Our university robotics group plays robot soccer and studies walking on the same machines. We need a kid-size soccer humanoid robot with two legs, two arms and a head.

1. Three robots a year. It is a middle-priced research machine: cost matters, but less than reliable play.
2. About 1 m tall. Standing upright with its arms down, it must fit a transport case 1.1 m high, 0.4 m wide and 0.4 m deep inside.
3. Mass with battery 9 kg at most. One person must be able to carry it in one hand.
4. It walks and turns on short, dry artificial turf indoors, and stands on one leg to kick a size 1 ball (132 mm, 140 g).
5. It gets up by itself after a fall.
6. Its camera must turn 90 degrees to each side, and look down at a ball before the toes.
7. A full topple forward or backward must not damage the computer, electronics or camera.
8. It uses our three-cell packs: 11.1 V, 4 Ah, 62 x 34 x 68 mm, XT60 plug. One pack must last 0.3 hours at a mean 110 W. The computer must keep running during a change of pack, from our bench supply with a 5.5 x 2.1 mm barrel plug.
9. It carries our standard computer: 88 x 100 x 38 mm, 12 V, 15 W, four M4 threads on a 75 mm square.
10. An emergency stop within reach from behind must cut all drives whatever the software does, and withstand a 200 N blow.
11. Any drive must be replaceable with hand tools.

Our workshop has saws, lathes, mills, printers, a sheet brake, welding and an electronics bench. Local firms offer casting, moulding, laser and water-jet cutting, tube bending, heat treatment, routing and circuit boards. Catalogue parts are readily available.

**Design reasoning**

**What the legs and arms must carry**

I budget 7.5 kg. A tally of the pieces comes nearer 8 kg, so I size the loads with 8 kg, or 78 N. Four cases matter: standing on one leg, rising from a deep crouch, pushing up from the floor, and toppling.

On one leg, trunk, head and arms (about 4.3 kg) hang 72 mm inboard of the standing hip, and the free leg (about 1.9 kg) 144 mm inboard. The hip must hold 9.81 x (4.3 x 0.072 + 1.9 x 0.144) = 5.7 N m. In a topple the centre of mass drops about 0.35 m, which releases 8 x 9.81 x 0.35 = 27 J.

**Twenty axes, each driven directly**

To put a foot down at any place and heading, a leg needs six axes: yaw, roll and pitch at the hip, one at the knee, pitch and roll at the ankle. An arm gets three and the neck two, which makes 20.

Separate motors, belts and drivers would mean designing 20 gearboxes for three robots a year. I buy smart servos with gears, encoder and driver in one case: 14 for the legs (8.4 N m stall at 12 V), six for the arms (6 N m) and two for the neck (2.5 N m). Lasting torque is a fifth of stall: 1.7, 1.2 and 0.5 N m. At 11.1 V the leg servo stalls at about 7.8 N m.

**Why the knee has two servos**

Thigh and shank are 220 mm each. At 140 degrees of bend the knee stands 220 x sin 70 = 207 mm from the load line. About 31 N rests on each knee when rising on both legs, so each needs 6.4 N m. One servo would work at 82% of stall and barely move. Two on one axis work at 41%. They stand back to back, 8 mm apart, and the ankle's lead passes between them. A synchronising lead puts both under one position loop.

**What the other axes have in hand**

- Hip roll needs 5.7 N m against 7.8 at stall, but only 1.7 lasting. In walking, each hip bears this half the time: 5.7 x √0.5 = 4.0 N m effective, which would overheat one servo. It needs a second or stronger one. The robot must walk with its ankles about 120 mm apart and stand on one leg only briefly.
- Hip pitch lifts a straight leg to horizontal with about 4.3 N m, 55% of stall, so only briefly.
- Hip yaw lifts nothing when upright; it works against inertia and friction.
- Ankle pitch can hold the weight 7.8 / 78 = 100 mm ahead of its axis. The toe is at 128 mm, so the controller must not use the last part of the foot. Ankle roll needs 78 x 0.087 = 6.8 N m at the foot's outer edge.
- Neck tilt needs at most 0.22 x 9.81 x 0.14 = 0.3 N m, within its lasting torque.
- In a push-up from the toes each hand carries about 8 x 9.81 x 0.45 / 0.743 / 2 = 24 N. The arm servo's 5.5 N m at pack voltage stalls at a lever of 230 mm; at 115 mm it works at half of stall. The forearm is 266 mm, so the hands must be set that close in.

**Keeping side loads off the servo shafts**

Most joints are forks: one cheek on the horn, the other on an idler opposite. At hip and ankle pitch, the roll moment reaches the idler as an estimated 400 N. There I use a 6 mm lined bush, 4 mm long: 400 / 24 = 17 MPa. The other idlers use small ball bearings.

Hip yaw has no room for a fork. A crossed roller ring, 30 x 41 x 5 mm, takes the tilt. Roll and pitch stalling together give 11.9 N m against its 40. Its hub centres on the horn, and shims fill the gap between seat and pelvis, so the screws don't load the servo's shaft. Shoulder pitch and neck pan do overhang their servos' own bearings, whose load limits are still to be checked.

**A frame of flat plates**

Printed PETG rails would need 3.3 times the thickness for equal sideways stiffness (the cube root of 69 / 2 GPa), so 3 mm becomes 10 mm beside every joint. I use 6061-T6 plate of 2 to 5 mm, laser cut with braced windows. Tabs locate the plates, and screws enter tapped edges. Tapped and fine holes are drilled in jigs. Nothing needs a mould or press tool, which suits three robots a year.

The three kinds of bent bracket are 5052-H32, because 6061-T6 may crack at a 2 mm radius in 2 mm sheet. The feet are milled from 5 mm plate, 130 x 225 mm, with slots and hollowed soles. Rubber pads at the corners give grip on turf. Hubs, discs and rods are turned. Controller cover, switch box and camera saddle are printed.

**A torso packed around one plate**

Two uprights stand 108 mm apart inside. A backbone plate between them carries the computer in front on rubber mounts, and the power board behind. The controller sits above, and the battery is strapped at the front of the pelvis, where it lifts out. An 8 mm rod in foam is the carrying grip, with 50 mm of finger room. The robot's weight at its middle gives 78 x 108 / 4 / 50 = 42 MPa.

**Falling on springs**

Two hoops land before chest or back. An aluminium tube of equal size would store little: energy goes with stress squared over modulus, so 240² / 70 against 1400² / 205, about a twelfth. I use 42CrMo4 tube, 10 x 1 mm, hardened to yield at about 1500 MPa. I estimate that the pair absorbs 28 J in 46 mm forward or 39 mm backward, at under 1400 MPa. There are 65 and 78 mm available. Energy and stress lie within a tenth of their limits, so a closer calculation must come before any topple. The ends sit in clamps that rock, which keeps bending low at the pin holes.

**Power and the stop**

The pack holds 11.1 x 4 = 44 Wh, and 0.3 hours at 110 W takes 33. Pack and bench socket feed the computer through a diode each. Each leg and arm servo has its own fuse, and each side of the robot a 30 A fuse and an electronic switch.

The emergency stop's closed contact lies in the gate circuit of both switches. Its 4 mm plate spans the uprights. At the 16.4 mm hole, 19.6 mm of width remains: 200 x 108 / 4 / (19.6 x 16 / 6) = 103 MPa.

**Leads across the joints**

Leads of 3 to 4.5 mm hang in loops between clips and ties, with slack for each joint's range. The legs' leads are tied to the pelvis and drop through it.

**Building and repairing it**

Yaw servos, bearings and shims go on the pelvis first. The cage is closed over its boards and set on top. Legs, hoops, switch box, arms, neck and battery follow. The uprights are notched so that a yaw servo lifts out, and the switch box comes off for the fuses.

**Check against the brief**

1. Three a year: met, without moulds or press tools. Cost: not costed; the parts list must be priced.
2. Case: met; 979 mm high, about 320 wide and under 330 deep.
3. Mass: met at 7.5 kg budgeted, and still at the 8 kg tally; to be weighed. The one-hand grip is met.
4. Walking: missed, as hip roll would overheat. Turning and kicking: to be tested. Hip roll exceeds its lasting torque on one leg.
5. Getting up: to be tested, with the hands close in.
6. Camera: met; 120 degrees each way and 80 down. The lens then stands 188 mm ahead of the hips, over a ball at the toes (128 + 66 = 194 mm).
7. Toppling: missed if the drives are dead while the head looks down, otherwise to be tested. If the head looks down, the camera lands first, so the controller must throw it back, which takes about a third of a second. After a stop or with an empty pack it can't. Hoops that reach farther forward, with a shorter neck, must keep the camera off the floor at any tilt; their reach and sag have to be worked out within the case's 400 mm of depth. Sideways falls land on the arms, unguarded.
8. Pack life: met by calculation, at 74% of the pack. Bench changeover: met by the circuit.
9. Computer: met; its 88 mm fit between uprights 108 mm apart, and the regulator's 12 x 3 = 36 W cover its 15.
10. Stop: reach is met, as it faces backward between hoops 122 mm apart. Cutting the drives is met by the circuit. Under the blow the plate holds at 103 MPa, or 206 if the hole's notch doubles it, against 240 at yield; the bought switch itself is to be tested. With no brakes, the robot folds when it is struck. A deeply bent knee then closes on a finger with the 6.4 N m of the load above it, and a driven one with up to 2 x 7.8 = 15.6 N m. At 140 degrees the model leaves 3 mm between thigh and shank, too little for a cover that stops a finger. The folds stay open, so a yellow pinch sign sticks behind each hip and on the back of each thigh, just above the knee. The hip cheeks have no window, which leaves room for theirs. The instructions keep hands off the legs until the drives are cut and the robot lies down or hangs by its grip. The hazard stays open: the group must say whether less knee bend, for a 25 mm finger gap, will do.
11. Drive replacement: met; screws hold every servo. A shoulder pitch servo needs the torso opened, a hip yaw servo needs the leg taken off and its gap gauged and shimmed again, and the shoulder roll and neck tilt servos each need a new adhesive lead clip.

One more limit: with the toes turned in by 8 degrees or more, the raised thigh meets the battery tray at about 84 degrees. The controller must avoid that.

**Bowed head and hip roll**

The model that follows doesn't have the longer hoops and shorter neck asked for under 7, nor the stronger hip roll drive that 4 needs. Both hold up its release.

design.py (build123d, millimetres) builds the pieces and their assembly, and ends with product, the parts list, where each made piece names the folder of its shop programs. Its other words: bodies: what moves as one, the first standing still; joins: how the copies of a body hold; joints: a tree, each at 0 in the pose drawn; cables: drawn only; order: each copy with the way it comes from, and how far; show: about six seconds of the product at work; beside: lies by the product; yearly: how many are made in a year; spec: the ratings, loads, sizes and flows of such a product; drives: what moves each axis; tools: tool points with their payload; balances: it walks, flies, swims or balances. Part 1 of 3:

FILE: design.py
"""Soccer humanoid of 1 m: 20 axes, 22 smart servos between aluminium truss plates.

Link coordinates are those of the upright robot: x to its left, y to its back, z up.
Flat pieces are sketched on XY and stand on z = 0.
"""

import math
from collections import defaultdict, namedtuple

from build123d import *


X, Y, Z = Vector(1, 0, 0), Vector(0, 1, 0), Vector(0, 0, 1)
RIGHT, LEFT = -1, 1
SIDES = {RIGHT: "right", LEFT: "left"}

# ---------------------------------------------------------------- stock, holes and joints
THIN, RAIL, WEB, THICK = 2, 3, 4, 5  # plate thicknesses
BEND_R = 2
M2, M25, M3, M4, M5 = 2, 2.5, 3, 4, 5
CLEAR = {M2: 2.4, M25: 2.9, M3: 3.4, M4: 4.5, M5: 5.5}  # ISO 273, medium
SINK = {M2: 4.6, M3: 6.8}  # ISO 10642
TAP_DEPTH = 9  # holes in plate edges and rod ends
TAPPING_PILOT, TAPPING_DEPTH = 2.3, 7  # for tapping screws of 2.9 in printed pieces
TAB, SHORT_TAB, TAB_PLAY, LEAD_IN = 8, 5, 0.4, 0.5  # tabs that locate each web in its rails
RIB, BAR, WINDOW_R = 3.5, 6, 1.5  # truss members; bars carry the edge screws


# ---------------------------------------------------------------- servos
class Servo(namedtuple("Servo", "name width length depth nose lug_x rows ridge horn_d circle thread sockets grams")):
    """Origin on the output axis, amid the case; +Z toward the horn, +Y toward the nose."""

    tail = property(lambda s: s.length - s.nose)
    lug = property(lambda s: s.depth / 2 - LUG_STEP)  # faces that plates are screwed to
    face = property(lambda s: s.depth / 2 + HORN_GAP + HORN_T)  # faces of horn and idler
    ridge_end = property(lambda s: s.tail - 5.6)


LUG_STEP, LUG_DEPTH, HORN_GAP, HORN_T = 2.5, 6, 0.5, 3
PILOT_D, PILOT_H, PILOT_HOLE = 10, 1.5, 10.3
RIDGE_PLAY = 0.3
PLUG_W, PLUG_T, PLUG_IN, PLUG_OUT = 12.4, 4, 5, 3  # Molex 5264, four poles at 2.5
TAIL_SOCKETS = [(0, way * 10) for way in (1, -1)]  # across and along the axis
LARGE = Servo("Leg servo", 40.2, 65.1, 46, 13, 17.3, (0, 22, 44), 14.2, 28, 22, M25, "tail", 153)
MEDIUM = Servo("Arm servo", 40.2, 61.1, 41, 13, 17.3, (-4, 18, 40), 14.2, 28, 22, M25, "tail", 126)
SMALL = Servo("Neck servo", 35.6, 50.6, 35.5, 11.5, 15, (-4, 13, 30), 11.7, 22, 16, M2, "flanks", 72)
FLANK_SOCKET, LAMP_D, LAMP_SUNK = 21.5, 4, 1  # behind the axis: the neck servo's sockets, the arm servo's lamps
SYNC_AT, SYNC_W = 25, 6  # the leg servo's sockets for a dual joint

IDLER_BORE, IDLER_RACE, IDLER_W, IDLER_LIFT = 4, 5.8, 4, 1.5  # bearing MR104ZZ, whose outer ring pilots the fork
IDLER_SCREW_DEPTH, IDLER_RECESS = 8, 1.5  # in the back of the case; the leg servo has the recess
BUSH_BORE, BUSH_D, BUSH_L, BUSH_PRESS, BUSH_PLAY = 6, 8, 4, 0.02, 0.04  # ISO 3547, in the idlers of hip and ankle pitch
SLIP = 0.03  # of the bearings in their seats; a screw or retaining compound holds each ring
BRANCH_D = {1: 4, 2: 4.5, 3: 5}  # a branch's lead, by the servos that it feeds
TRUNK_D = BRANCH_D[2]  # the thickest that crosses a joint
TAIL_D, PAIR_D, BUS_D, PACK_LEAD_D = 3.2, 3.4, 3, 4.5  # leads: to a servo's socket, to the regulator, of signals and small loads, of the pack
CLIP, CLIP_RISE, CLIP_MOUTH = 8, 4.5, 2.5  # the clips that hold the leads beside each joint
SPLICE_W, SPLICE_T, SPLICE_L, TAIL_PITCH, SPLICE_RISE = 12.5, 6.5, 13, 4, 14  # a splice stands so far off its plugs

# ---------------------------------------------------------------- legs
HIP_X, THIGH, SHANK, ANKLE_H = 72, 220, 220, 45

# Hip and ankle block, as it stands in the ankle: tails up, the roll servo in front.
ROLL_Y = -44
BLOCK_FRONT = ROLL_Y - LARGE.lug - WEB / 2  # middle planes of the two end plates
BLOCK_BACK = 23
BLOCK_SCREWS = (-18, 51.5)
BLOCK_LOW, BLOCK_HIGH, BLOCK_TAB = -21.5, 55.5, 6
ROLL_HORN = ROLL_Y - LARGE.face
ROLL_IDLER = BLOCK_BACK + WEB / 2 + HORN_GAP + HORN_T

FOOT_W, FOOT_TOE, FOOT_HEEL, FOOT_OFFSET = 130, 128, 97, 22  # the middle lies outboard of the ankle
FOOT_RIM, FOOT_SPINE, FOOT_R = 10, 8, 6
SLOT_W, SLOT_PITCH, SLOT_R, SLOTS = 10, 17.5, 3.5, 12
LONG_SLOTS, LONG_SLOT_ROWS = 3, (7, 8, 9)
HOLLOW_DEPTH, HOLLOW_R = 3, 3.5  # blind hollows in the soles and inside the shanks
CHEEK_BEAM, TOE_ROWS = 12, 2  # left whole under each cheek; rows of slots before the sole's front cross beam, and behind its rear one
PAD_W, PAD_L, PAD_T, PAD_INSET = 8, 36, 3, 1
FOOT_TOP = PAD_T + THICK - ANKLE_H
CHEEK_W, CHEEK_R, CHEEK_SCREW, CHEEK_SINK = 44, 15, 15, 1
CHEEK_Y = (ROLL_HORN - THICK / 2, ROLL_IDLER + THICK / 2)

SHANK_WEB_Y, SHANK_HALF = 11, 16
SHANK_RAIL_SCREWS, KNEE_CHEEK_SCREWS = (98, 121), (133, 164)
SHANK_STEP = 128
KNEE_GAP = 8  # between the two knee servos; the ankle's lead bends in it
KNEE_X = (LARGE.depth + KNEE_GAP) / 2
KNEE_LUG, KNEE_HORN = KNEE_X + LARGE.lug, KNEE_X + LARGE.face
THIGH_WEB_Y, THIGH_HALF = 14, 19.5
KNEE_PLATE_SCREWS, THIGH_RAIL_SCREWS = (56, 68), (77, 124)
THIGH_STEP = 71.5

YOKE_Z, YOKE_TAB = 37, 14  # underside of the hip yoke's top
YAW_BORE, YAW_RACE, YAW_OUTER, YAW_W = 30, 35.5, 41, 5  # crossed roller ring: it bears 40 N m of tilt by itself
YAW_HORN = 54
HUB_H = YAW_HORN - YOKE_Z - THICK
SEAT_H, SEAT_HALF, SEAT_BACK = 6.5, 25, 50
SHIM_T = 0.5  # between seat and pelvis, if sheet and servo have their nominal sizes
SEAT_SCREWS = [(way * 17, -19) for way in (1, -1)]

# ---------------------------------------------------------------- torso, from the hip centres
INNER = 54  # inner faces of the uprights
OUTER = INNER + WEB
PELVIS_TOP = YAW_HORN + LARGE.face - LARGE.lug
PELVIS_X, PELVIS_FRONT, PELVIS_BACK, PELVIS_BAY_X, PELVIS_BAY_Y = 98, -64, 70, 44, -36
FOOT_SCREWS = (-58, -31, 62.5)  # pelvis into the uprights
YAW_NOTCH = (-24, 55, 113)  # front, back and top of the room that the yaw servo needs to be lifted out
CHEST_Y, WAIST_Z, TOP_Z, TOP_R = -78, 125, 313, 42
DECK_Z, DECK_FRONT, DECK_BACK, DECK_SCREWS = 306, -58, 34, (-38, 30)
SHELF_Z, SHELF_FRONT, SHELF_BACK, SHELF_SCREWS = 209, -60, 34, (-46, 30)
BACKBONE_Y, BACKBONE_LOW, BACKBONE_SCREWS = -10, 102, (119, 203)  # the plate behind the computer
ROD_D = 6
CROSS_BARS = [(-69, 214), (-59, 95), (62.5, 84)]
HANDLE_D, HANDLE_AT, HANDLE_EAR, FOAM_D = 8, (79, 268), (91, 270), 18  # 50 of room for the fingers behind the deck
TIE_X, LANE_Y, TIE_W, TIE_T = 24, 14, 2.5, 1  # the legs' leads are tied side by side to the pelvis
LANES = {"knee": TIE_X - TRUNK_D, "ankle": TIE_X, "hip": TIE_X + TRUNK_D}
TIE_HALF = len(LANES) * TRUNK_D / 2
YAW_SPLICE, SHOULDER_SPLICE = 108, 236  # heights, behind their servos

HOOP_TOP, HOOP_R, SLEEVE_D = 317, 50, 12
TUBE_D, TUBE_WALL = 10, 1  # inside the sleeve
# Each end of a hoop, front (-1) and back (1): its pivot, then its corners up to the top run. Depths
HOOP_ENDS = {-1: ((-42, 110), (-146, 176), (-130, HOOP_TOP)), 1: ((62, 148), (148, 136), (168, 254), (38, HOOP_TOP))}
CLAMP_T, CLAMP_L, TUBE_START, PIN_AT = 16, 26, 7.5, 17  # the last three from the pivot
PIN_D, PIN_WALL = 3, 0.6  # ISO 8752, through clamp and tube
WASHER_BORE, WASHER_D, WASHER_T = 5.3, 10, 1  # ISO 7089, on both faces of each clamp
HOOP_X = OUTER + WASHER_T + CLAMP_T / 2

PC_W, PC_H, PC_D, PC_Z, VESA = 88, 100, 38, 153, 75
DAMPER_D, DAMPER_L, DAMPER_STUD = 10, 10, 10
PC_BACK = BACKBONE_Y - WEB / 2 - DAMPER_L
PC_FAN, PC_FAN_D, PC_LAMP, PC_BUTTON = (0, 5), 38, (15, 24), (-31, 3)
PC_JACK, PC_USB, PC_SIDE_USB = (0, 36), (20, 36), (26, 20)  # two in the back, one in the side
USB_W, USB_T, JACK_D, PLUG_DEPTH, GRIP_L, ANGLED_T = 12, 4.5, 5.5, 8, 18, 8  # USB type A; barrel plug 5.5

BOARD_T = 1.6
POWER_W, POWER_H, POWER_Z, POWER_STAND = 100, 94, 134, 10
POWER_HOLES = [(i * 46, y) for i in (1, -1) for y in (-27.5, 22)]
POWER_Y = BACKBONE_Y + WEB / 2 + POWER_STAND
CONTROL_W, CONTROL_H = 66, 72
CONTROL_HOLES = [(i * 29, k * 32) for i in (1, -1) for k in (1, -1)]
BRANCH_X, BRANCHES = 43.5, {"hip": (-39, 2), "ankle": (-16, 2), "knee": (-1, 2), "yaw": (12, 1), "arm": (36.5, 3)}  # a socket's height on the board, and its servos
POWER_SOCKETS = {**{f"{name} {branch}": (-side * BRANCH_X, y) for side, name in SIDES.items() for branch, (y, _) in BRANCHES.items()},
                 "battery": (0, -36), "neck": (-14.5, 42.5), "controller": (14.5, 42.5), "bench": (-11.5, 24), "switches": (0, 42.5), "regulator": (16, 28)}
CONTROL_SOCKETS = {"bus": (-10, -16), "imu": (5, -16), "buttons": (20, -16), "usb": (22, 10)}
WALL, BOSS_D, BOSS_H, BOSS_PILOT = 2, 6, 5, 1.7
COVER_W, COVER_H, COVER_D, COVER_FRONT, COVER_EAR = 74, 86, 24, -58, (42, 7)
COVER_Z = SHELF_Z + WEB + COVER_H / 2

# The switch box covers the power board. Its panel faces backward between the hoops, out of the arms' way
SWITCH_W, SWITCH_H, SWITCH_D, SWITCH_Y, SWITCH_Z = 86, 92, 10, 60, 135
SWITCH_SCREWS, SWITCH_LUG, SWITCH_PLAY = [(56, 119), (56, 165)], 8, 0.1
ROCKER_AT, BUTTONS, BENCH_AT = (28, 32), [(-20, 32), (-32, 32)], (0, 10)
STOP_Y, STOP_PLATE_H, STOP_SCREWS = SWITCH_Y - WEB / 2, 36, (190, 210)  # the emergency stop's plate, flush above the panel
STOP_Z = sum(STOP_SCREWS) / 2
STOP_D, STOP_L, MUSHROOM_D, ROCKER_W, ROCKER_L, BUTTON_D, BENCH_D, PANEL_PLAY = 16, 28, 29, 12.7, 19, 7, 8, 0.4
VENT_X, VENT_L, VENT_W, VENT_PITCH, VENT_Y, VENTS = 22, 28, 3, 8, -12, 7

PACK_W, PACK_H, PACK_D, TRAY_Z, TRAY_W, TRAY_LIP, TRAY_TOP = 62, 68, 34, 8, 64, 14, 70
TRAY_SCREWS, CUSHION_T, CUSHION_STRIP = (-21, 0, 21), 3, 9
PACK_BACK = PELVIS_BAY_Y - THIN - CUSHION_T
STRAP_Z, STRAP_W, STRAP_T = 42, 16, 1
INLET_AT, INLET_PITCH, INLET_W, INLET_H, INLET_L, INLET_FLANGE = (-43, 75), 25, 18, 10.5, 16, 2.5  # XT60E-M in the right upright, beside the pack
XT60_W, XT60_T, XT60_DEPTH, XT60_GRIP, XT60_PITCH = 13.4, 6.4, 7.5, 12, 7.2
IMU_Y, IMU_HOLES, IMU_STAND = 14, (-9, 9), 8
REGULATOR_AT, REGULATOR_W, REGULATOR_H, REGULATOR_D, REGULATOR_HOLES = (12, 165), 46, 32, 20, (-29, 29)  # on the right flank
WRAP_D, WRAP_R, WRAP_Y, WRAP_LINE = 16, 16, 6, [(-80, 113), (-94, 134), (-89, 160)]  # the wrapped spare length of the regulator's lead
ALARM_AT = (80, -50)

# ---------------------------------------------------------------- arms
SHOULDER_X, SHOULDER_Y, SHOULDER_Z = 129, 5, 258
UPPER_ARM, FOREARM = 185, 266
PITCH_X = OUTER + MEDIUM.lug  # middle of the shoulder pitch servo
YOKE_BASE = SHOULDER_X - PITCH_X - MEDIUM.face  # from the roll axis to the pitch horn
YOKE_HALF, YOKE_SCREW = 18, 13
BRACKET_W, BRACKET_RISE, BRACKET_SCREW, BRACKET_PITCH = 54, 25, 36, 30  # above the shoulder axis
ARM_PLATE_TOP, ARM_STEP, ARM_SCREWS = -13, -48.5, (-53, -65)
ARM_WEB_Y = MEDIUM.lug + WEB / 2
ARM_SPACERS, ARM_SPLICE = [(-17, -130), (17, -130)], -87
FORE_WEB_Y, FORE_HALF = 9, 14.5
FORE_SCREWS, FORE_TIP_SCREW = (-51, -138), -187
FORE_HEEL, FORE_POINT, TIP_R = -149, -203, 4
FORE_BLEND, FORE_BLEND_R, FORE_BRACE = (3, -172), 150, 4  # the web's hollow sweep from heel to point
CAP_L, CAP_T = 26, 1

# ---------------------------------------------------------------- head
PAN_Y, TILT_AHEAD, NECK, CRADLE_Z, NECK_SPACER_Z = -20, 25, 25, 118, 48
PAN_HORN = DECK_Z + SMALL.face - SMALL.lug
NECK_HALF, NECK_FOOT_HALF, CRADLE_SCREW = 12.5, 16, 8.5
CAMERA_W, CAMERA_H, CAMERA_D, CAMERA_SCREW, LENS_Z, LENS_D = 94, 29, 24, 9, 21, 13
CAMERA_END_R, GLASS_W = 4, 42
CAMERA_FOOT, SADDLE_H = 6, 10

HIP_HEIGHT, LEAN, TOE = 462, 4, -3
ANKLES = {RIGHT: (-119, 2), LEFT: (117, 18)}
ARM_POSE = {RIGHT: (-3, 4.5, 27), LEFT: (1, 12, 29)}  # shoulder forward, shoulder out, elbow
PAN, TILT = -13, 4
BALL_D, BALL_AT, KICK = 132, (15, -187), 400  # size 1
SEAM_W, SEAM_DEPTH = 1.2, 0.8


# ================================================================ features that many pieces share
def holes(points, d):
    with Locations(*points):
        Circle(d / 2, mode=Mode.SUBTRACT)


def panel(x0, x1, y0, y1, r=0, mode=Mode.ADD):
    with Locations(((x0 + x1) / 2, (y0 + y1) / 2)):
        if r:
            RectangleRounded(abs(x1 - x0), abs(y1 - y0), r, mode=mode)
        else:
            Rectangle(abs(x1 - x0), abs(y1 - y0), mode=mode)


def shape(corners, mode=Mode.ADD):
    """A polygon through (x, y) or (x, y, radius)."""
    with BuildSketch() as outline:
        with BuildLine():
            Polyline(*[c[:2] for c in corners], close=True)
        make_face()
        for x, y, r in (c for c in corners if len(c) == 3 and c[2]):
            fillet(outline.vertices().sort_by_distance((x, y, 0))[0], r)
    add(outline.sketch, mode=mode)


def both(half):
    """The corners of a right half, then those of its mirror image."""
    return [*half, *[(-c[0], *c[1:]) for c in reversed(half)]]


def mirrored(x, ys):
    return [(way * x, y) for way in (1, -1) for y in ys]


def mean(values):
    return sum(values) / len(values)


def lever(r, half, far, corner=3):
    """A rail from a round end about the origin to a square end at y = far."""
    lean = math.acos(r / math.hypot(half, far)) - math.atan2(abs(far), half)
    Circle(r)
    shape(both([(r * math.cos(lean), -math.copysign(r, far) * math.sin(lean)), (half, far, corner)]))


def bay(x0, x1, y0, y1, braces="X", top=None):
    """A truss opening braced by X, / or \\; top gives its x0 and x1 at y1 if it tapers."""
    corners = [Vector(x0, y0), Vector(x1, y0), *(Vector(x, y1) for x in reversed(top or (x0, x1)))]
    with BuildSketch() as opening:
        shape([(c.X, c.Y) for c in corners])
        for a, b in {"X": ((0, 2), (1, 3)), "/": ((0, 2),), "\\": ((1, 3),), "": ()}[braces]:
            run = corners[b] - corners[a]
            with Locations((corners[a] + corners[b]) / 2):
                Rectangle(run.length + 2 * RIB, RIB, rotation=math.degrees(math.atan2(run.Y, run.X)), mode=Mode.SUBTRACT)
        fillet(opening.vertices(), WINDOW_R)
    add(opening.sketch, mode=Mode.SUBTRACT)


def horn_points(servo, count):
    return [(servo.circle / 2 * math.cos(a), servo.circle / 2 * math.sin(a)) for a in (math.radians(45 + k * 360 / count) for k in range(count))]


def horn_holes(servo, count, at=(0, 0)):
    """Pilot and bolt circle of a Dynamixel horn or idler."""
    holes([at], PILOT_HOLE)
    holes([(at[0] + x, at[1] + y) for x, y in horn_points(servo, count)], CLEAR[servo.thread])


def servo_seat(servo, rows, at=(0, 0), turn=0):
    """The window that locates a servo by the raised middle of its case, and its lug holes; the tail points along +Y."""
    half, end = servo.ridge + RIDGE_PLAY, servo.ridge_end + RIDGE_PLAY
    with BuildSketch() as cut:
        Circle(half)
        shape(both([(half, 0), (half, end, 2)]))
        with Locations(*mirrored(servo.lug_x, rows)):
            Circle(CLEAR[servo.thread] / 2)
    with Locations(Location(at, turn)):
        add(cut.sketch, mode=Mode.SUBTRACT)


def tabs(x, y, reach, length=TAB):
    """A chamfered tab on each side edge, a little short of the rail's outer face."""
    long = reach - TAB_PLAY
    with BuildSketch() as tab:
        panel(-1, long, -length / 2, length / 2)
        chamfer(tab.vertices().group_by(Axis.X)[-1], LEAD_IN)
    with Locations(Location((x, y), 0), Location((-x, y), 180)):
        add(tab.sketch)


def slots(points, wide, long):
    with Locations(*points):
        Rectangle(wide + TAB_PLAY, long + TAB_PLAY, mode=Mode.SUBTRACT)


def web_seats(y, screws, length=TAB):
    """A rail's screw holes and slots for a front and a back web."""
    holes(mirrored(y, screws), CLEAR[M25])
    slots(mirrored(y, [mean(screws)]), WEB, length)


def bore(points, way, d, depth):
    """Holes that start at the points, on faces that look along way."""
    with Locations(*[Plane(Vector(p), z_dir=way) for p in points]):
        Cylinder(d / 2, depth, align=(Align.CENTER, Align.CENTER, Align.MAX), mode=Mode.SUBTRACT)


def side_taps(x, ys, t=WEB, thread=M25):
    for way in (1, -1):
        bore([(way * x, y, t / 2) for y in ys], X * way, thread, TAP_DEPTH)


def strip(points, width):
    """Sheet bent to a middle line in the XZ plane, width along Y."""
    with BuildSketch(Plane.XZ) as section:
        with BuildLine():
            FilletPolyline(*points, radius=BEND_R + THIN / 2)
            offset(amount=THIN / 2, kind=Kind.INTERSECTION)
        make_face()
        for end, before in ((points[0], points[1]), (points[-1], points[-2])):
            run = (Vector(end) - Vector(before)).normalized()
            with Locations(Vector(end) + run * THIN / 2):
                Rectangle(THIN, THIN + 0.2, rotation=math.degrees(math.atan2(run.Y, run.X)), mode=Mode.SUBTRACT)
    extrude(section.sketch, width / 2, both=True)


# ================================================================ idlers
def idler_disc(servo):
    """z = 0 faces the case; the lip keeps the disc on its bearing."""
    with BuildPart() as disc:
        with BuildSketch():
            Circle(servo.horn_d / 2)
            holes([(0, 0)], PILOT_D - 1)
        extrude(amount=HORN_T)
        bore([(0, 0, HORN_T)], Z, PILOT_D + SLIP, HORN_T + HORN_GAP - IDLER_LIFT)
        chamfer(disc.edges().filter_by(GeomType.CIRCLE).group_by(Axis.Z)[-1], 0.3)
        bore([(x, y, HORN_T) for x, y in horn_points(servo, 4)], Z, servo.thread, HORN_T)
    return disc.part


def make_idler_disc():
    return idler_disc(LARGE)


def make_neck_idler_disc():
    return idler_disc(SMALL)


STUB_FLANGE, STUB_STEP, STUB_BORE, STUB_L = 8, 1, 3.1, IDLER_LIFT + IDLER_W - 0.1  # the screw's head bears on the inner ring
STUB_EDGE = 0.2


def make_idler_stub():
    with BuildPart() as stub:
        with BuildSketch(Plane.XZ):
            seat = (IDLER_BORE - SLIP) / 2
            shape([(STUB_BORE / 2, 0), (STUB_FLANGE / 2, 0), (STUB_FLANGE / 2, STUB_STEP), (IDLER_RACE / 2, STUB_STEP), (IDLER_RACE / 2, IDLER_LIFT),
                   (seat, IDLER_LIFT), (seat, STUB_L - STUB_EDGE), (seat - STUB_EDGE, STUB_L), (STUB_BORE / 2, STUB_L)])
        revolve(axis=Axis.Z)
    return stub.part


PITCH_DISC_H, BUSH_LIFT = HORN_T + PILOT_H, 1
PITCH_STUB_L, PITCH_STUB_HEAD, PITCH_STUB_HEAD_T = BUSH_LIFT + BUSH_L + 0.3, BUSH_D - 0.2, 1


def make_pitch_idler_disc():
    """The leg's roll moment crosses it as a force of up to 400 N, so it runs on a plain bush; its spigot pilots the rail"""
    with BuildPart() as disc:
        with BuildSketch(Plane.XZ):
            r, edge = LARGE.horn_d / 2, 0.3
            shape([(BUSH_D / 2, 0), (r, 0), (r, HORN_T - edge), (r - edge, HORN_T), (PILOT_D / 2, HORN_T), (PILOT_D / 2, PITCH_DISC_H - edge), (PILOT_D / 2 - edge, PITCH_DISC_H),
                   (BUSH_D / 2 + edge, PITCH_DISC_H), (BUSH_D / 2, PITCH_DISC_H - edge)])
        revolve(axis=Axis.Z)
        bore([(x, y, HORN_T) for x, y in horn_points(LARGE, 4)], Z, LARGE.thread, HORN_T)
    return disc.part


def make_pitch_idler_stub():
    """z = 0 is the back of the case. Its foot takes the shear in the recess, and stands on the brass insert"""
    r, top = (BUSH_BORE - BUSH_PLAY) / 2, PITCH_STUB_L + PITCH_STUB_HEAD_T
    with BuildPart() as stub:
        with BuildSketch(Plane.XZ):
            shape([(STUB_BORE / 2, -IDLER_RECESS), (r - STUB_EDGE, -IDLER_RECESS), (r, STUB_EDGE - IDLER_RECESS), (r, PITCH_STUB_L),
                   (PITCH_STUB_HEAD / 2, PITCH_STUB_L), (PITCH_STUB_HEAD / 2, top), (STUB_BORE / 2, top)])
        revolve(axis=Axis.Z)
    return stub.part


# ================================================================ hip and ankle blocks
def make_block_side():
    with BuildPart() as plate:
        with BuildSketch():
            panel(BLOCK_FRONT - 3.2, BLOCK_BACK + 3.2, BLOCK_LOW, BLOCK_HIGH, 3)
            servo_seat(LARGE, LARGE.rows[1:])
            holes([(y, z) for y in (BLOCK_FRONT, BLOCK_BACK) for z in BLOCK_SCREWS], CLEAR[M25])
            slots([(BLOCK_FRONT - 1, BLOCK_TAB), (BLOCK_BACK + 1, BLOCK_TAB)], WEB + 2, TAB)
            bay(BLOCK_FRONT + 6, -21.5, BLOCK_LOW + 4.5, BLOCK_HIGH - 4.5)
        extrude(amount=THIN)
    return plate.part


def make_block_front():
    with BuildPart() as plate:
        with BuildSketch():
            panel(-LARGE.lug, LARGE.lug, BLOCK_LOW, BLOCK_HIGH)
            tabs(LARGE.lug, BLOCK_TAB, THIN)
            servo_seat(LARGE, LARGE.rows[1:])
        extrude(amount=WEB)
        side_taps(LARGE.lug, BLOCK_SCREWS)
    return plate.part


def make_block_back():
    """Carries the roll axis' idler"""
    with BuildPart() as plate:
        with BuildSketch():
            panel(-LARGE.lug, LARGE.lug, BLOCK_LOW, BLOCK_HIGH)
            tabs(LARGE.lug, BLOCK_TAB, THIN)
            holes([(0, 0)], M3)
            bay(-14, 14, 19, BLOCK_HIGH - 8)
            for way in (1, -1):
                bay(way * 6, way * 16, -14, 15, "")
        extrude(amount=WEB)
        side_taps(LARGE.lug, BLOCK_SCREWS)
    return plate.part


# ================================================================ feet
def make_ankle_cheek():
    with BuildPart() as cheek:
        with BuildSketch():
            lever(CHEEK_R, CHEEK_W / 2, FOOT_TOP + 9, 0)
            panel(-CHEEK_W / 2, CHEEK_W / 2, FOOT_TOP - CHEEK_SINK, FOOT_TOP + 9)
            horn_holes(LARGE, 8)
            bay(-9, 9, FOOT_TOP + 6, -18, "")
        extrude(amount=THICK)
        bore([(way * CHEEK_SCREW, FOOT_TOP - CHEEK_SINK, THICK / 2) for way in (1, -1)], -Y, M3, TAP_DEPTH)
    return cheek.part


SLOT_ROWS = [(FOOT_HEEL - FOOT_TOE) / 2 + (k - (SLOTS - 1) / 2) * SLOT_PITCH for k in range(SLOTS)]
SLOT_COLUMN = FOOT_SPINE / 2, FOOT_W / 2 - FOOT_RIM  # from the middle of the foot


def on_foot(side, rectangles):
    return [(*sorted(side * (x + FOOT_OFFSET) for x in (x0, x1)), y0, y1) for x0, x1, y0, y1 in rectangles]


def foot_slots(side):
    """(x0, x1, y0, y1) of the slots: two columns across, and lengthwise ones outboard of the ankle."""
    (near, far), rows = SLOT_COLUMN, SLOT_ROWS
    inner = [(-far, -near, y - SLOT_W / 2, y + SLOT_W / 2) for y in rows if min(abs(y - c) for c in CHEEK_Y) > SLOT_W]
    outer = [(near, far, y - SLOT_W / 2, y + SLOT_W / 2) for k, y in enumerate(rows) if k not in LONG_SLOT_ROWS]
    step = (far - near - SLOT_W) / (LONG_SLOTS - 1)
    long = [(near + k * step, near + k * step + SLOT_W, rows[LONG_SLOT_ROWS[0]] - SLOT_W / 2, rows[LONG_SLOT_ROWS[-1]] + SLOT_W / 2) for k in range(LONG_SLOTS)]
    return on_foot(side, inner + outer + long)


def foot_hollows(side):
    """(x0, x1, y0, y1) of the hollows in the sole. Rim, spine, two cross beams and the cheeks' seats keep the plate's thickness"""
    near, far = SLOT_COLUMN
    toe, middle, heel = ((rows[0] - SLOT_W / 2, rows[-1] + SLOT_W / 2) for rows in (SLOT_ROWS[:TOE_ROWS], SLOT_ROWS[TOE_ROWS:-TOE_ROWS], SLOT_ROWS[-TOE_ROWS:]))
    between = CHEEK_Y[0] + CHEEK_BEAM / 2, CHEEK_Y[1] - CHEEK_BEAM / 2
    return on_foot(side, [*((-far, -near, *run) for run in (toe, between, heel)), *((near, far, *run) for run in (toe, middle, heel))])


POCKET_L, POCKET_W, POCKET_R = CHEEK_W + 5, THICK + TAB_PLAY, 2.2  # seats of the cheeks


def make_left_foot():
    """The ankle stands over the origin."""
    with BuildPart() as foot:
        with BuildSketch():
            panel(FOOT_OFFSET - FOOT_W / 2, FOOT_OFFSET + FOOT_W / 2, -FOOT_TOE, FOOT_HEEL, FOOT_R)
            for slot in foot_slots(LEFT):
                panel(*slot, SLOT_R, Mode.SUBTRACT)
        extrude(amount=THICK)
        with BuildSketch(Plane.XY.offset(THICK)):
            with Locations(*[(0, y) for y in CHEEK_Y]):
                RectangleRounded(POCKET_L, POCKET_W, POCKET_R)
        extrude(amount=-CHEEK_SINK, mode=Mode.SUBTRACT)
        with BuildSketch():
            for hollow in foot_hollows(LEFT):
                panel(*hollow, HOLLOW_R)
        extrude(amount=HOLLOW_DEPTH, mode=Mode.SUBTRACT)
        with Locations(*[Plane((x, y, 0), z_dir=-Z) for x, y in mirrored(CHEEK_SCREW, CHEEK_Y)]):
            CounterSinkHole(CLEAR[M3] / 2, SINK[M3] / 2, counter_sink_angle=90)
    return foot.part


def make_right_foot():
    with BuildPart() as foot:
        add(mirror(make_left_foot(), Plane.YZ, mode=Mode.PRIVATE))
    return foot.part


def make_sole_pad():
    with BuildPart() as pad:
        with BuildSketch():
            shape([(0, 0, FOOT_R - PAD_INSET), (PAD_L, 0, 2), (PAD_L, PAD_W, 2), (PAD_W, PAD_W, 2), (PAD_W, PAD_L, 2), (0, PAD_L, 2)])
        extrude(amount=PAD_T)
    return pad.part


# ================================================================ shanks, from the ankle
def make_shank_rail():
    low, high = SHANK_RAIL_SCREWS
    with BuildPart() as rail:
        with BuildSketch():
            lever(CHEEK_R, SHANK_HALF, high + 5)
            horn_holes(LARGE, 8)
            web_seats(SHANK_WEB_Y, SHANK_RAIL_SCREWS)
            bay(-10.5, 10.5, 19, 53)
            bay(-11, 11, 53 + RIB, low - 6)
            panel(-4.5, 4.5, low, high, 3, Mode.SUBTRACT)
        extrude(amount=RAIL)
    return rail.part


WEB_HOLLOWS = [(*sorted((way * 24, way * (KNEE_HORN - 3))), KNEE_CHEEK_SCREWS[0] + BAR / 2, KNEE_CHEEK_SCREWS[1] - BAR / 2) for way in (1, -1)]


def make_shank_web():
    """A T: its stem stands between the shank's rails, its head between the knee cheeks. The hollows in its top face look into the shank."""
    (low, high), (under, top) = SHANK_RAIL_SCREWS, KNEE_CHEEK_SCREWS
    with BuildPart() as web:
        with BuildSketch():
            shape(both([(LARGE.face, low - BAR / 2), (LARGE.face, SHANK_STEP, 1), (KNEE_HORN, SHANK_STEP), (KNEE_HORN, top + BAR / 2)]))
            tabs(LARGE.face, mean(SHANK_RAIL_SCREWS), RAIL)
            tabs(KNEE_HORN, mean(KNEE_CHEEK_SCREWS), RAIL)
            bay(-21, 21, low + BAR / 2, high - BAR / 2)
            bay(-21, 21, under, top - BAR / 2)
        extrude(amount=WEB)
        with BuildSketch(Plane.XY.offset(WEB)):
            for hollow in WEB_HOLLOWS:
                panel(*hollow, HOLLOW_R)
        extrude(amount=-HOLLOW_DEPTH, mode=Mode.SUBTRACT)
        side_taps(LARGE.face, SHANK_RAIL_SCREWS)
        side_taps(KNEE_HORN, KNEE_CHEEK_SCREWS)
    return web.part


def make_knee_cheek():
    """About the knee axis."""
    screws = [z - SHANK for z in KNEE_CHEEK_SCREWS]
    with BuildPart() as cheek:
        with BuildSketch():
            lever(CHEEK_R, SHANK_HALF, screws[0] - 5)
            horn_holes(LARGE, 8)
            web_seats(SHANK_WEB_Y, screws)
            bay(-10, 10, screws[1] + 6, -19)
            panel(-4.5, 4.5, *screws, 3, Mode.SUBTRACT)
        extrude(amount=RAIL)
    return cheek.part


# ================================================================ thighs, from the knee
def make_knee_plate():
    with BuildPart() as plate:
        with BuildSketch():
            panel(-21, 21, -4, THIGH_STEP, 2)
            servo_seat(LARGE, LARGE.rows)
            web_seats(THIGH_WEB_Y, KNEE_PLATE_SCREWS, SHORT_TAB)
            panel(-7, 7, 54, THIGH_STEP - 5, 3, Mode.SUBTRACT)
        extrude(amount=RAIL)
    return plate.part


def make_thigh_web():
    """An upturned T: its foot bridges the two knee servos, its stem stands between the thigh's rails."""
    (base, upper), (low, high) = KNEE_PLATE_SCREWS, THIGH_RAIL_SCREWS
    with BuildPart() as web:
        with BuildSketch():
            shape(both([(KNEE_LUG, base - BAR / 2), (KNEE_LUG, THIGH_STEP), (LARGE.face, THIGH_STEP, 1), (LARGE.face, high + BAR / 2)]))
            tabs(KNEE_LUG, mean(KNEE_PLATE_SCREWS), RAIL, SHORT_TAB)
            tabs(LARGE.face, mean(THIGH_RAIL_SCREWS), RAIL)
            bay(-23, 23, low + BAR / 2, high - BAR / 2, "/")
            shape(both([(15, upper - 3, 2), (15, low + BAR / 2 + 0.1)]), Mode.SUBTRACT)
        extrude(amount=WEB)
        side_taps(KNEE_LUG, KNEE_PLATE_SCREWS)
        side_taps(LARGE.face, THIGH_RAIL_SCREWS)
    return web.part


def make_thigh_rail():
    """About the hip's pitch axis."""
    screws = [z - THIGH for z in THIGH_RAIL_SCREWS]
    with BuildPart() as rail:
        with BuildSketch():
            lever(CHEEK_R, THIGH_HALF, screws[0] - 4.5, 2)
            horn_holes(LARGE, 8)
            web_seats(THIGH_WEB_Y, screws)
            bay(-12, 12, -53, -19, top=(-11, 11))
            bay(-13, 13, screws[1] + 6, -53 - RIB, top=(-12, 12))
            bay(-8, 8, *screws, "/")
        extrude(amount=RAIL)
    return rail.part


# ================================================================ hip yokes
def make_hip_cheek():
    with BuildPart() as cheek:
        with BuildSketch():
            shape(both([(CHEEK_W / 2, -CHEEK_R, 9), (CHEEK_W / 2, YOKE_Z + THICK + 3, 3)]))
            horn_holes(LARGE, 8)
            holes(mirrored(CHEEK_SCREW, [YOKE_Z + THICK / 2]), CLEAR[M3])
            slots([(0, YOKE_Z + THICK / 2)], YOKE_TAB, THICK)
        extrude(amount=RAIL)
    return cheek.part


def make_hip_yoke_top():
    with BuildPart() as top:
        with BuildSketch():
            panel(-CHEEK_W / 2, CHEEK_W / 2, -ROLL_IDLER, -ROLL_HORN)
            panel(-YOKE_TAB / 2, YOKE_TAB / 2, -ROLL_IDLER - RAIL + TAB_PLAY, -ROLL_HORN + RAIL - TAB_PLAY)
            horn_holes(LARGE, 8)
        extrude(amount=THICK)
        for y, way in ((-ROLL_IDLER, -Y), (-ROLL_HORN, Y)):
            bore([(x, y, THICK / 2) for x in (CHEEK_SCREW, -CHEEK_SCREW)], way, M3, TAP_DEPTH)
    return top.part


HUB_COLLAR, HUB_RECESS, HUB_RECESS_DEPTH = 33, PILOT_D + SLIP, PILOT_H + 0.5


def make_yaw_hub():
    """In the yaw bearing's inner ring. Its recess centres bearing and seat on the horn"""
    seat, collar = (YAW_BORE - SLIP) / 2, HUB_H - YAW_W
    with BuildPart() as hub:
        with BuildSketch(Plane.XZ):
            shape([(0, -PILOT_H), (PILOT_D / 2 - LEAD_IN, -PILOT_H), (PILOT_D / 2, LEAD_IN - PILOT_H), (PILOT_D / 2, 0), (HUB_COLLAR / 2, 0), (HUB_COLLAR / 2, collar),
                   (seat, collar), (seat, HUB_H - LEAD_IN), (seat - LEAD_IN, HUB_H), (HUB_RECESS / 2 + 0.3, HUB_H), (HUB_RECESS / 2, HUB_H - 0.3),
                   (HUB_RECESS / 2, HUB_H - HUB_RECESS_DEPTH), (0, HUB_H - HUB_RECESS_DEPTH)])
        revolve(axis=Axis.Z)
        bore([(x, y, HUB_H) for x, y in horn_points(LARGE, 8)], Z, CLEAR[M25], HUB_H)
    return hub.part


SEAT_LIP, SEAT_R, SEAT_WINDOW = 38, 5, (-11, 11, 26, 44, 4)


def make_yaw_bearing_seat():
    """Under the pelvis; the bearing goes in at z = 0"""
    with BuildPart() as seat:
        with BuildSketch():
            panel(-SEAT_HALF, SEAT_HALF, -SEAT_HALF, SEAT_BACK, SEAT_R)
            holes([(0, 0)], SEAT_LIP)
            holes(mirrored(LARGE.lug_x, LARGE.rows[1:]), CLEAR[M25])
            holes(SEAT_SCREWS, M25)
            panel(*SEAT_WINDOW, Mode.SUBTRACT)
        extrude(amount=SEAT_H)
        with Locations(Plane.XY.rotated((180, 0, 0))):
            CounterSinkHole((YAW_OUTER + SLIP) / 2, YAW_OUTER / 2 + LEAD_IN, YAW_W, 90)
    return seat.part


def make_yaw_shim():
    """Pelvis sheet and servo case scatter by 0.3, and the ring has no play. So the gap over the seat is felt with gauges while the hub lies on the horn,
    and filled to within 0.05 with shims of this outline, 0.2 to 0.8 in all; the screws then put no thrust on the servo. It slides in past the horn"""
    fork = LARGE.horn_d / 2 + 0.5
    with BuildPart() as shim:
        with BuildSketch():
            shape(both([(SEAT_HALF, SEAT_BACK, SEAT_R), (SEAT_HALF, -SEAT_HALF, SEAT_R), (fork, -SEAT_HALF, 2), (fork, SEAT_BACK - 10, 4)]))
            holes(mirrored(LARGE.lug_x, LARGE.rows[1:]) + SEAT_SCREWS, CLEAR[M25])
        extrude(amount=SHIM_T)
    return shim.part


# ================================================================ torso
def make_pelvis():
    with BuildPart() as plate:
        with BuildSketch():
            shape(both([(PELVIS_BAY_X, PELVIS_BAY_Y, 2), (PELVIS_BAY_X, PELVIS_FRONT, 3), (PELVIS_X, PELVIS_FRONT, 16), (PELVIS_X, PELVIS_BACK, 20)]))
            for way in (1, -1):
                servo_seat(LARGE, LARGE.rows[1:], (way * HIP_X, 0))
                holes([(way * HIP_X + x, y) for x, y in SEAT_SCREWS], CLEAR[M25])
                bay(way * 64, way * 88, -55, -28)
                bay(way * 61, way * 87, SEAT_BACK + 1, PELVIS_BACK - 7, "")
                holes([(way * TIE_X + end * (TIE_HALF + TIE_T / 2), LANE_Y) for end in (1, -1)], CLEAR[M3])
            holes(mirrored(INNER + WEB / 2, FOOT_SCREWS), CLEAR[M25])
            holes([(x, IMU_Y) for x in IMU_HOLES], M25)
            for x0, x1 in ((-45, -2), (2, 45)):
                bay(x0, x1, PELVIS_BAY_Y + 12, IMU_Y - 5, "")  # the legs' leads drop through it
                bay(x0, x1, IMU_Y + 5, PELVIS_BACK - 7)
        extrude(amount=WEB)
        bore([(x, PELVIS_BAY_Y, WEB / 2) for x in TRAY_SCREWS], -Y, M25, TAP_DEPTH)
    return plate.part


def clamp_place(way):
    """On an upright's plane: the pivot of the hoop's back (1) or front (-1) end; its y runs along the tube."""
    pivot, nose, *_ = HOOP_ENDS[way]
    return Pos(*pivot) * Rot(0, 0, -math.degrees(math.atan2(nose[0] - pivot[0], nose[1] - pivot[1])))


HOOP_PIVOTS = [pivot for pivot, *_ in HOOP_ENDS.values()]
BRACKET_Y = SHOULDER_Y + MEDIUM.rows[1]
BRACKET_SCREWS = [(BRACKET_Y + way * BRACKET_PITCH / 2, SHOULDER_Z + BRACKET_SCREW) for way in (1, -1)]
REGULATOR_SCREWS = [(REGULATOR_AT[0] + y, REGULATOR_AT[1]) for y in REGULATOR_HOLES]
INLET_SCREWS = [(INLET_AT[0] + way * INLET_PITCH / 2, INLET_AT[1]) for way in (1, -1)]


def make_upright():
    front, back, top = YAW_NOTCH
    with BuildPart() as plate:
        with BuildSketch():
            shape([(PELVIS_FRONT, PELVIS_TOP), (PELVIS_BACK, PELVIS_TOP), (PELVIS_BACK, 140, 40), (*HANDLE_EAR, 16), (48, TOP_Z, 20), (CHEST_Y, TOP_Z, TOP_R), (CHEST_Y, SHELF_Z, 40),
                   (PELVIS_FRONT, WAIST_Z, 40)])
            shape([(front, PELVIS_TOP), (back, PELVIS_TOP), (back, top, 2), (front, top, 2)], Mode.SUBTRACT)
            servo_seat(MEDIUM, MEDIUM.rows, (SHOULDER_Y, SHOULDER_Z), -90)
            for z, screws in ((DECK_Z, DECK_SCREWS), (SHELF_Z, SHELF_SCREWS)):
                holes([(y, z + WEB / 2) for y in screws], CLEAR[M25])
                slots([(mean(screws), z + WEB / 2)], TAB, WEB)
            for y, screws in ((BACKBONE_Y, BACKBONE_SCREWS), (STOP_Y, STOP_SCREWS)):
                holes([(y, z) for z in screws], CLEAR[M25])
                slots([(y, mean(screws))], WEB, TAB)
            holes(CROSS_BARS, CLEAR[M25])
            holes([HANDLE_AT, *SWITCH_SCREWS], CLEAR[M3])
            holes(HOOP_PIVOTS, CLEAR[M5])
            holes(BRACKET_SCREWS + REGULATOR_SCREWS + INLET_SCREWS, M25)
            slots([INLET_AT], INLET_W, INLET_H)
            bay(CHEST_Y + 5, -15, 219, 275)
            shape([(CHEST_Y + 5, 275 + RIB, WINDOW_R), (-15, 275 + RIB, WINDOW_R), (-15, DECK_Z - 3, WINDOW_R), (-62, DECK_Z - 3, 24)], Mode.SUBTRACT)
            for y0, y1 in ((-10, 3), (13, 33)):  # behind the shoulder's bracket
                bay(y0, y1, 281, DECK_Z - 4, "")
            bay(-53, -30, 85, 100, "")
            bay(-57, -22, 124, 164, top=(-63, -22))
            bay(-65, -22, 164 + RIB, 206, "", top=(-72, -15))  # the computer's side socket is reached through it
            bay(-3, 48, top + 7, 160, "")
            bay(-4, 50, 170, 206, "")
            bay(-9, 48, 216, 235, "")
            shape([(54, 216, 2), (77, 216, 2), (84, 259, 2), (72, 262, 4), (72, 282, 4), (54, 300, 2)], Mode.SUBTRACT)
        extrude(amount=WEB)
        bore([(y, PELVIS_TOP, WEB / 2) for y in FOOT_SCREWS], -Y, M25, TAP_DEPTH)
    return plate.part


PAN_ROWS = SMALL.rows[::2]
PAN_SCREWS = mirrored(SMALL.lug_x, [PAN_Y + row for row in PAN_ROWS])


def make_deck():
    with BuildPart() as plate:
        with BuildSketch():
            panel(-INNER, INNER, DECK_FRONT, DECK_BACK, 1)
            tabs(INNER, mean(DECK_SCREWS), WEB)
            servo_seat(SMALL, PAN_ROWS, (0, PAN_Y))
            for way in (1, -1):
                bay(way * 21, way * 49, DECK_SCREWS[0] + 4, -6)
                bay(way * 21, way * 49, -6 + RIB, DECK_SCREWS[1] - 4)
                bay(way * 21, way * 49, DECK_FRONT + 4, DECK_SCREWS[0] - 4, "")  # a key reaches the cover's screws through it
            bay(-16, 16, DECK_FRONT + 6, PAN_Y - 18, "")
            bay(-16, 16, 19, DECK_BACK - 5, "")
        extrude(amount=WEB)
        side_taps(INNER, DECK_SCREWS)
        with Locations(*[(x, y, WEB) for x, y in PAN_SCREWS]):  # the neck turns over them
            CounterSinkHole(CLEAR[M2] / 2, SINK[M2] / 2, counter_sink_angle=90)
    return plate.part


COVER_SCREWS = mirrored(COVER_EAR[0], [COVER_FRONT + COVER_EAR[1]])


def make_shelf():
    with BuildPart() as plate:
        with BuildSketch():
            panel(-INNER, INNER, SHELF_FRONT, SHELF_BACK, 1)
            tabs(INNER, mean(SHELF_SCREWS), WEB)
            holes(COVER_SCREWS, M25)
            for x0, x1 in ((-50, -18), (-14, 14), (18, 50)):
                bay(x0, x1, -34, 2, "")
            bay(-37, 37, SHELF_FRONT + 4, -38, "")
            for way in (1, -1):
                bay(way * 2, way * 50, 6, SHELF_BACK - 7, "")
        extrude(amount=WEB)
        side_taps(INNER, SHELF_SCREWS)
    return plate.part


DAMPERS = mirrored(VESA / 2, (PC_Z - VESA / 2, PC_Z + VESA / 2))  # VESA 75


def make_backbone():
    """Braces the torso; the computer hangs before it and the power board behind it"""
    low, high = BACKBONE_SCREWS
    with BuildPart() as plate:
        with BuildSketch():
            shape(both([(POWER_W / 2, BACKBONE_LOW, 2), (POWER_W / 2, low - 4), (INNER, low - 4), (INNER, high + 4)]))
            tabs(INNER, mean(BACKBONE_SCREWS), WEB)
            holes(DAMPERS, CLEAR[M4])
            holes([(x, POWER_Z + z) for x, z in POWER_HOLES], M3)
            bay(-31, 31, BACKBONE_LOW + 4, 176)
            bay(-31, 31, 180, high, "")
            for way in (1, -1):
                bay(way * 35, way * 49, 124, 150, "/")
                bay(way * 35, way * 49, 162, 182, "/")
        extrude(amount=WEB)
        side_taps(INNER, BACKBONE_SCREWS)
    return plate.part


def make_stop_plate():
    """Leads the blow on the emergency stop straight into both uprights: 200 N bends it by 0.5, at 100 MPa"""
    (low, high), half = STOP_SCREWS, STOP_PLATE_H / 2
    with BuildPart() as plate:
        with BuildSketch():
            shape(both([(half, STOP_Z - half, 20), (INNER, low - BAR / 2), (INNER, high + BAR / 2), (half, STOP_Z + half, 20)]))
            tabs(INNER, STOP_Z, WEB)
            holes([(0, STOP_Z)], STOP_D + PANEL_PLAY)
            for way in (1, -1):
                bay(way * half, way * (INNER - 4), low + BAR / 2, high - BAR / 2, "")
        extrude(amount=WEB)
        side_taps(INNER, STOP_SCREWS)
    return plate.part


def spacer(length, thread, d=ROD_D):
    with BuildPart() as rod:
        Cylinder(d / 2, length)
        chamfer(rod.edges().filter_by(GeomType.CIRCLE), 0.3)
        for way in (1, -1):
            bore([(0, 0, way * length / 2)], Z * way, thread, TAP_DEPTH)
    return rod.part


def make_cross_bar():
    return spacer(2 * INNER, M25)


def make_carrying_grip():
    return spacer(2 * INNER, M3, HANDLE_D)


def hoop_line(start):
    """From so far along the front leg to so far along the back one."""
    front, back = ([(clamp_place(way) * Pos(0, start)).position, *corners] for way, (_, *corners) in HOOP_ENDS.items())
    with BuildLine() as line:
        FilletPolyline(*front, *reversed(back), radius=HOOP_R)
    return line.wire()


def make_guard_hoop():
    """One tube is front hoop and rear guard: seamless 42CrMo4, hardened and tempered to 49 HRC, at which it yields at about 1500 MPa.
    The pair takes a whole topple, with its sag, at under 1400 MPa: 28 J forward in 46 of the 65 before the chest, 28 J backward in 39 of 78.
    The webcam clears the floor with the head level or raised."""
    path = hoop_line(TUBE_START)
    with BuildPart() as hoop:
        with BuildSketch(Plane(path @ 0, z_dir=path % 0)):
            Circle(TUBE_D / 2)
            Circle(TUBE_D / 2 - TUBE_WALL, mode=Mode.SUBTRACT)
        sweep(path=path)
        bore([(clamp_place(way) * Pos(0, PIN_AT, TUBE_D)).position for way in HOOP_ENDS], Z, PIN_D, 2 * TUBE_D)
    return hoop.part


def make_hoop_sleeve():
    path = hoop_line(CLAMP_L + 2)
    with BuildPart() as sleeve:
        with BuildSketch(Plane(path @ 0, z_dir=path % 0)):
            Circle(SLEEVE_D / 2)
            Circle(TUBE_D / 2, mode=Mode.SUBTRACT)
        sweep(path=path)
    return sleeve.part


CLAMP_BORE, CLAMP_DEPTH = TUBE_D + 0.2, CLAMP_L - TUBE_START + 0.5


def make_hoop_clamp():
    """It rocks on its screw as the hoop gives, so the tube's end isn't bent. A spring pin holds the tube in its bore, against a push or pull of 520 N."""
    with BuildPart() as clamp:
        with BuildSketch():
            panel(-CLAMP_T / 2, CLAMP_T / 2, -CLAMP_T / 2, CLAMP_L)
            holes([(0, 0)], CLEAR[M5])
            holes([(0, PIN_AT)], PIN_D)
        extrude(amount=CLAMP_T / 2, both=True)
        bore([(0, CLAMP_L, 0)], Y, CLAMP_BORE, CLAMP_DEPTH)
    return clamp.part


TRAY_REACH = THIN + PACK_D + 2 * CUSHION_T + THIN / 2

TRAY_LINE = [(THIN / 2, TRAY_TOP), (THIN / 2, TRAY_Z + THIN / 2), (TRAY_REACH, TRAY_Z + THIN / 2), (TRAY_REACH, TRAY_Z + TRAY_LIP)]


def make_battery_tray():
    """X runs forward from the pelvis' edge."""
    with BuildPart() as tray:
        strip(TRAY_LINE, TRAY_W)
        with BuildSketch(Plane.YZ):
            with Locations(*[(y, PELVIS_TOP - WEB / 2) for y in TRAY_SCREWS]):
                Circle(CLEAR[M25] / 2)
            for way in (1, -1):
                panel(way * PACK_W / 2, way * TRAY_W, STRAP_Z - STRAP_W / 2 - 0.5, STRAP_Z + STRAP_W / 2 + 0.5)
            panel(-22, 22, TRAY_Z + 13, PELVIS_TOP - 10, 3)
        extrude(amount=THIN, mode=Mode.SUBTRACT)
    return tray.part


def make_battery_cushion():
    """Keeps the pack off the screw heads"""
    with BuildPart() as cushion:
        with BuildSketch():
            panel(4 - PACK_W / 2, PACK_W / 2 - 4, TRAY_Z + 6, TRAY_TOP - 2, 3)
            holes([(x, PELVIS_TOP - WEB / 2) for x in TRAY_SCREWS], 6)
        extrude(amount=CUSHION_T)
    return cushion.part


def make_battery_pad():
    """Two under the pack, one inside the tray's lip"""
    with BuildPart() as pad:
        with BuildSketch():
            RectangleRounded(PACK_W - 8, CUSHION_STRIP, 2)
        extrude(amount=CUSHION_T)
    return pad.part


def make_controller_cover():
    """Its front lies on z = 0; the back is open for the leads."""
    with BuildPart() as cover:
        with BuildSketch():
            RectangleRounded(COVER_W, COVER_H, 2)
        extrude(amount=COVER_D)
        with BuildSketch(Plane.XY.offset(WALL)):
            RectangleRounded(COVER_W - 2 * WALL, COVER_H - 2 * WALL, 1)
        extrude(amount=COVER_D, mode=Mode.SUBTRACT)
        with BuildSketch():
            for way in (1, -1):
                panel(way * (COVER_W / 2 - WALL), way * (COVER_EAR[0] + 5), -COVER_H / 2, WEB - COVER_H / 2)
        extrude(amount=2 * COVER_EAR[1])
        bore([(way * COVER_EAR[0], -COVER_H / 2, COVER_EAR[1]) for way in (1, -1)], -Y, CLEAR[M25], WEB)
        with BuildSketch(Plane.XY.offset(WALL)):
            with Locations(*CONTROL_HOLES):
                Circle(BOSS_D / 2)
        extrude(amount=BOSS_H)
        bore([(x, y, WALL + BOSS_H) for x, y in CONTROL_HOLES], Z, BOSS_PILOT, BOSS_H + 0.6)
        with BuildSketch():
            with GridLocations(0, 14, 1, 4):
                SlotOverall(50, 2)
        extrude(amount=0.6, mode=Mode.SUBTRACT)
    return cover.part


def make_switch_box():
    """Its panel lies on z = 0: main switch, start and pause button, bench socket, and vents over the power board. It comes off for the fuses."""
    lugs = [(z - SWITCH_Z, SWITCH_Y - y) for y, z in SWITCH_SCREWS]
    with BuildPart() as box:
        with BuildSketch():
            RectangleRounded(SWITCH_W, SWITCH_H, 3)
        extrude(amount=SWITCH_D)
        with BuildSketch(Plane.XY.offset(WALL)):
            RectangleRounded(SWITCH_W - 2 * WALL, SWITCH_H - 2 * WALL, 1)
        extrude(amount=SWITCH_D, mode=Mode.SUBTRACT)
        with BuildSketch():
            for way in (1, -1):
                for y, _ in lugs:
                    panel(way * (SWITCH_W / 2 - 2 * WALL), way * (INNER - SWITCH_PLAY), y - SWITCH_LUG / 2, y + SWITCH_LUG / 2)
        extrude(amount=SWITCH_D)
        for way in (1, -1):
            bore([(way * (INNER - SWITCH_PLAY), y, z) for y, z in lugs], X * way, TAPPING_PILOT, TAPPING_DEPTH)
        with BuildSketch():
            with Locations(ROCKER_AT):
                Rectangle(ROCKER_W + PANEL_PLAY, ROCKER_L + PANEL_PLAY)
            for points, d in ((BUTTONS, BUTTON_D), ([BENCH_AT], BENCH_D)):
                with Locations(*points):
                    Circle((d + PANEL_PLAY) / 2)
            with Locations(*mirrored(VENT_X, [VENT_Y])), GridLocations(0, VENT_PITCH, 1, VENTS):
                SlotOverall(VENT_L, VENT_W)
        extrude(amount=WALL, mode=Mode.SUBTRACT)
    return box.part


def board(w, h, points, d):
    with BuildPart() as blank:
        with BuildSketch():
            RectangleRounded(w, h, 2)
            holes(points, d)
        extrude(amount=BOARD_T)
    return blank.part


def make_power_board():
    return board(POWER_W, POWER_H, POWER_HOLES, 3.2)


def make_controller_board():
    return board(CONTROL_W, CONTROL_H, CONTROL_HOLES, 2.7)


# ================================================================ arms
BRACKET_REACH = 2 * MEDIUM.lug + THIN / 2
BRACKET_LINE = [(THIN / 2, BRACKET_SCREW + 4), (THIN / 2, BRACKET_RISE + THIN / 2), (BRACKET_REACH, BRACKET_RISE + THIN / 2), (BRACKET_REACH, MEDIUM.ridge + RIDGE_PLAY)]


def make_shoulder_bracket():
    """Steadies the pitch servo's outer lugs. X runs outward from the upright, Z up from the shoulder axis."""
    with BuildPart() as bracket:
        strip(BRACKET_LINE, BRACKET_W)
        bore([(THIN, way * BRACKET_PITCH / 2, BRACKET_SCREW) for way in (1, -1)], X, CLEAR[M25], THIN)
        bore([(BRACKET_REACH + THIN / 2, row - MEDIUM.rows[1], MEDIUM.lug_x) for row in MEDIUM.rows], X, CLEAR[M25], THIN)
    return bracket.part


def make_shoulder_base():
    with BuildPart() as base:
        with BuildSketch():
            panel(-MEDIUM.face, MEDIUM.face, -YOKE_HALF, YOKE_HALF)
            tabs(MEDIUM.face, 0, THIN)
            horn_holes(MEDIUM, 8)
        extrude(amount=THICK)
        side_taps(MEDIUM.face, (YOKE_SCREW, -YOKE_SCREW), THICK)
    return base.part


def make_shoulder_cheek():
    """About the roll axis; +Y points to the torso."""
    with BuildPart() as cheek:
        with BuildSketch():
            lever(CHEEK_R, YOKE_HALF, YOKE_BASE + 0.5, 1.5)
            horn_holes(MEDIUM, 4)
            holes(mirrored(YOKE_SCREW, [YOKE_BASE - THICK / 2]), CLEAR[M25])
            slots([(0, YOKE_BASE - THICK / 2 + 0.5)], TAB, THICK + 1)
        extrude(amount=THIN)
    return cheek.part


def make_arm_lug_plate():
    """Joins the roll servo's lugs to the upper arm's rails."""
    with BuildPart() as plate:
        with BuildSketch():
            shape(both([(21, ARM_PLATE_TOP, 1.5), (21, ARM_STEP, 1), (MEDIUM.lug, ARM_STEP), (MEDIUM.lug, ARM_SCREWS[1] - BAR / 2)]))
            tabs(MEDIUM.lug, mean(ARM_SCREWS), THIN, SHORT_TAB)
            servo_seat(MEDIUM, MEDIUM.rows[1:], turn=180)
        extrude(amount=WEB)
        side_taps(MEDIUM.lug, ARM_SCREWS)
    return plate.part


def make_upper_arm_rail():
    with BuildPart() as rail:
        with BuildSketch():
            shape(both([(24.5, ARM_STEP - 0.5, 2), (24.5, ARM_SCREWS[1] - 5, 10), (21, ARM_SPACERS[0][1], 10), (21, 13 - UPPER_ARM, 2)]))
            web_seats(ARM_WEB_Y, ARM_SCREWS, SHORT_TAB)
            holes(ARM_SPACERS, CLEAR[M25])
            servo_seat(MEDIUM, MEDIUM.rows[1:], (0, -UPPER_ARM))
            bay(-14, 14, ARM_SCREWS[1] - 2, ARM_STEP - 7, "")
            bay(-17, 17, ARM_SPACERS[0][1] + 5, ARM_SCREWS[1] - 7, top=(-20, 20))
        extrude(amount=THIN)
    return rail.part


def make_arm_spacer():
    return spacer(2 * MEDIUM.lug, M25)


def forearm_side():
    """What the blade and the inner rail share, down to the web's heel."""
    top, low = FORE_SCREWS
    horn_holes(MEDIUM, 4)
    web_seats(FORE_WEB_Y, FORE_SCREWS)
    bay(-11, 11, top + 5, -18)
    bay(-11, 11, mean(FORE_SCREWS) + 8, top - 5)
    bay(-11, 11, low + 5, mean(FORE_SCREWS) - 8)


def blade_point(wider=0):
    shape(both([(FORE_HALF + wider, FORE_POINT + 11), (FORE_HALF + wider, FORE_POINT, 20), (TIP_R + wider, TIP_R - FOREARM)]))
    with Locations((0, TIP_R - FOREARM)):
        Circle(TIP_R + wider)


def make_forearm_blade():
    with BuildPart() as blade:
        with BuildSketch():
            lever(CHEEK_R, FORE_HALF, FORE_POINT + 10, 0)
            blade_point()
            forearm_side()
            holes(mirrored(FORE_WEB_Y, [FORE_TIP_SCREW]), CLEAR[M25])
            bay(-11, 11, FORE_TIP_SCREW + 5, FORE_SCREWS[1] - 5)
        extrude(amount=RAIL)
    return blade.part


def make_forearm_rail():
    with BuildPart() as rail:
        with BuildSketch():
            lever(CHEEK_R, FORE_HALF, FORE_HEEL)
            forearm_side()
        extrude(amount=THIN)
    return rail.part
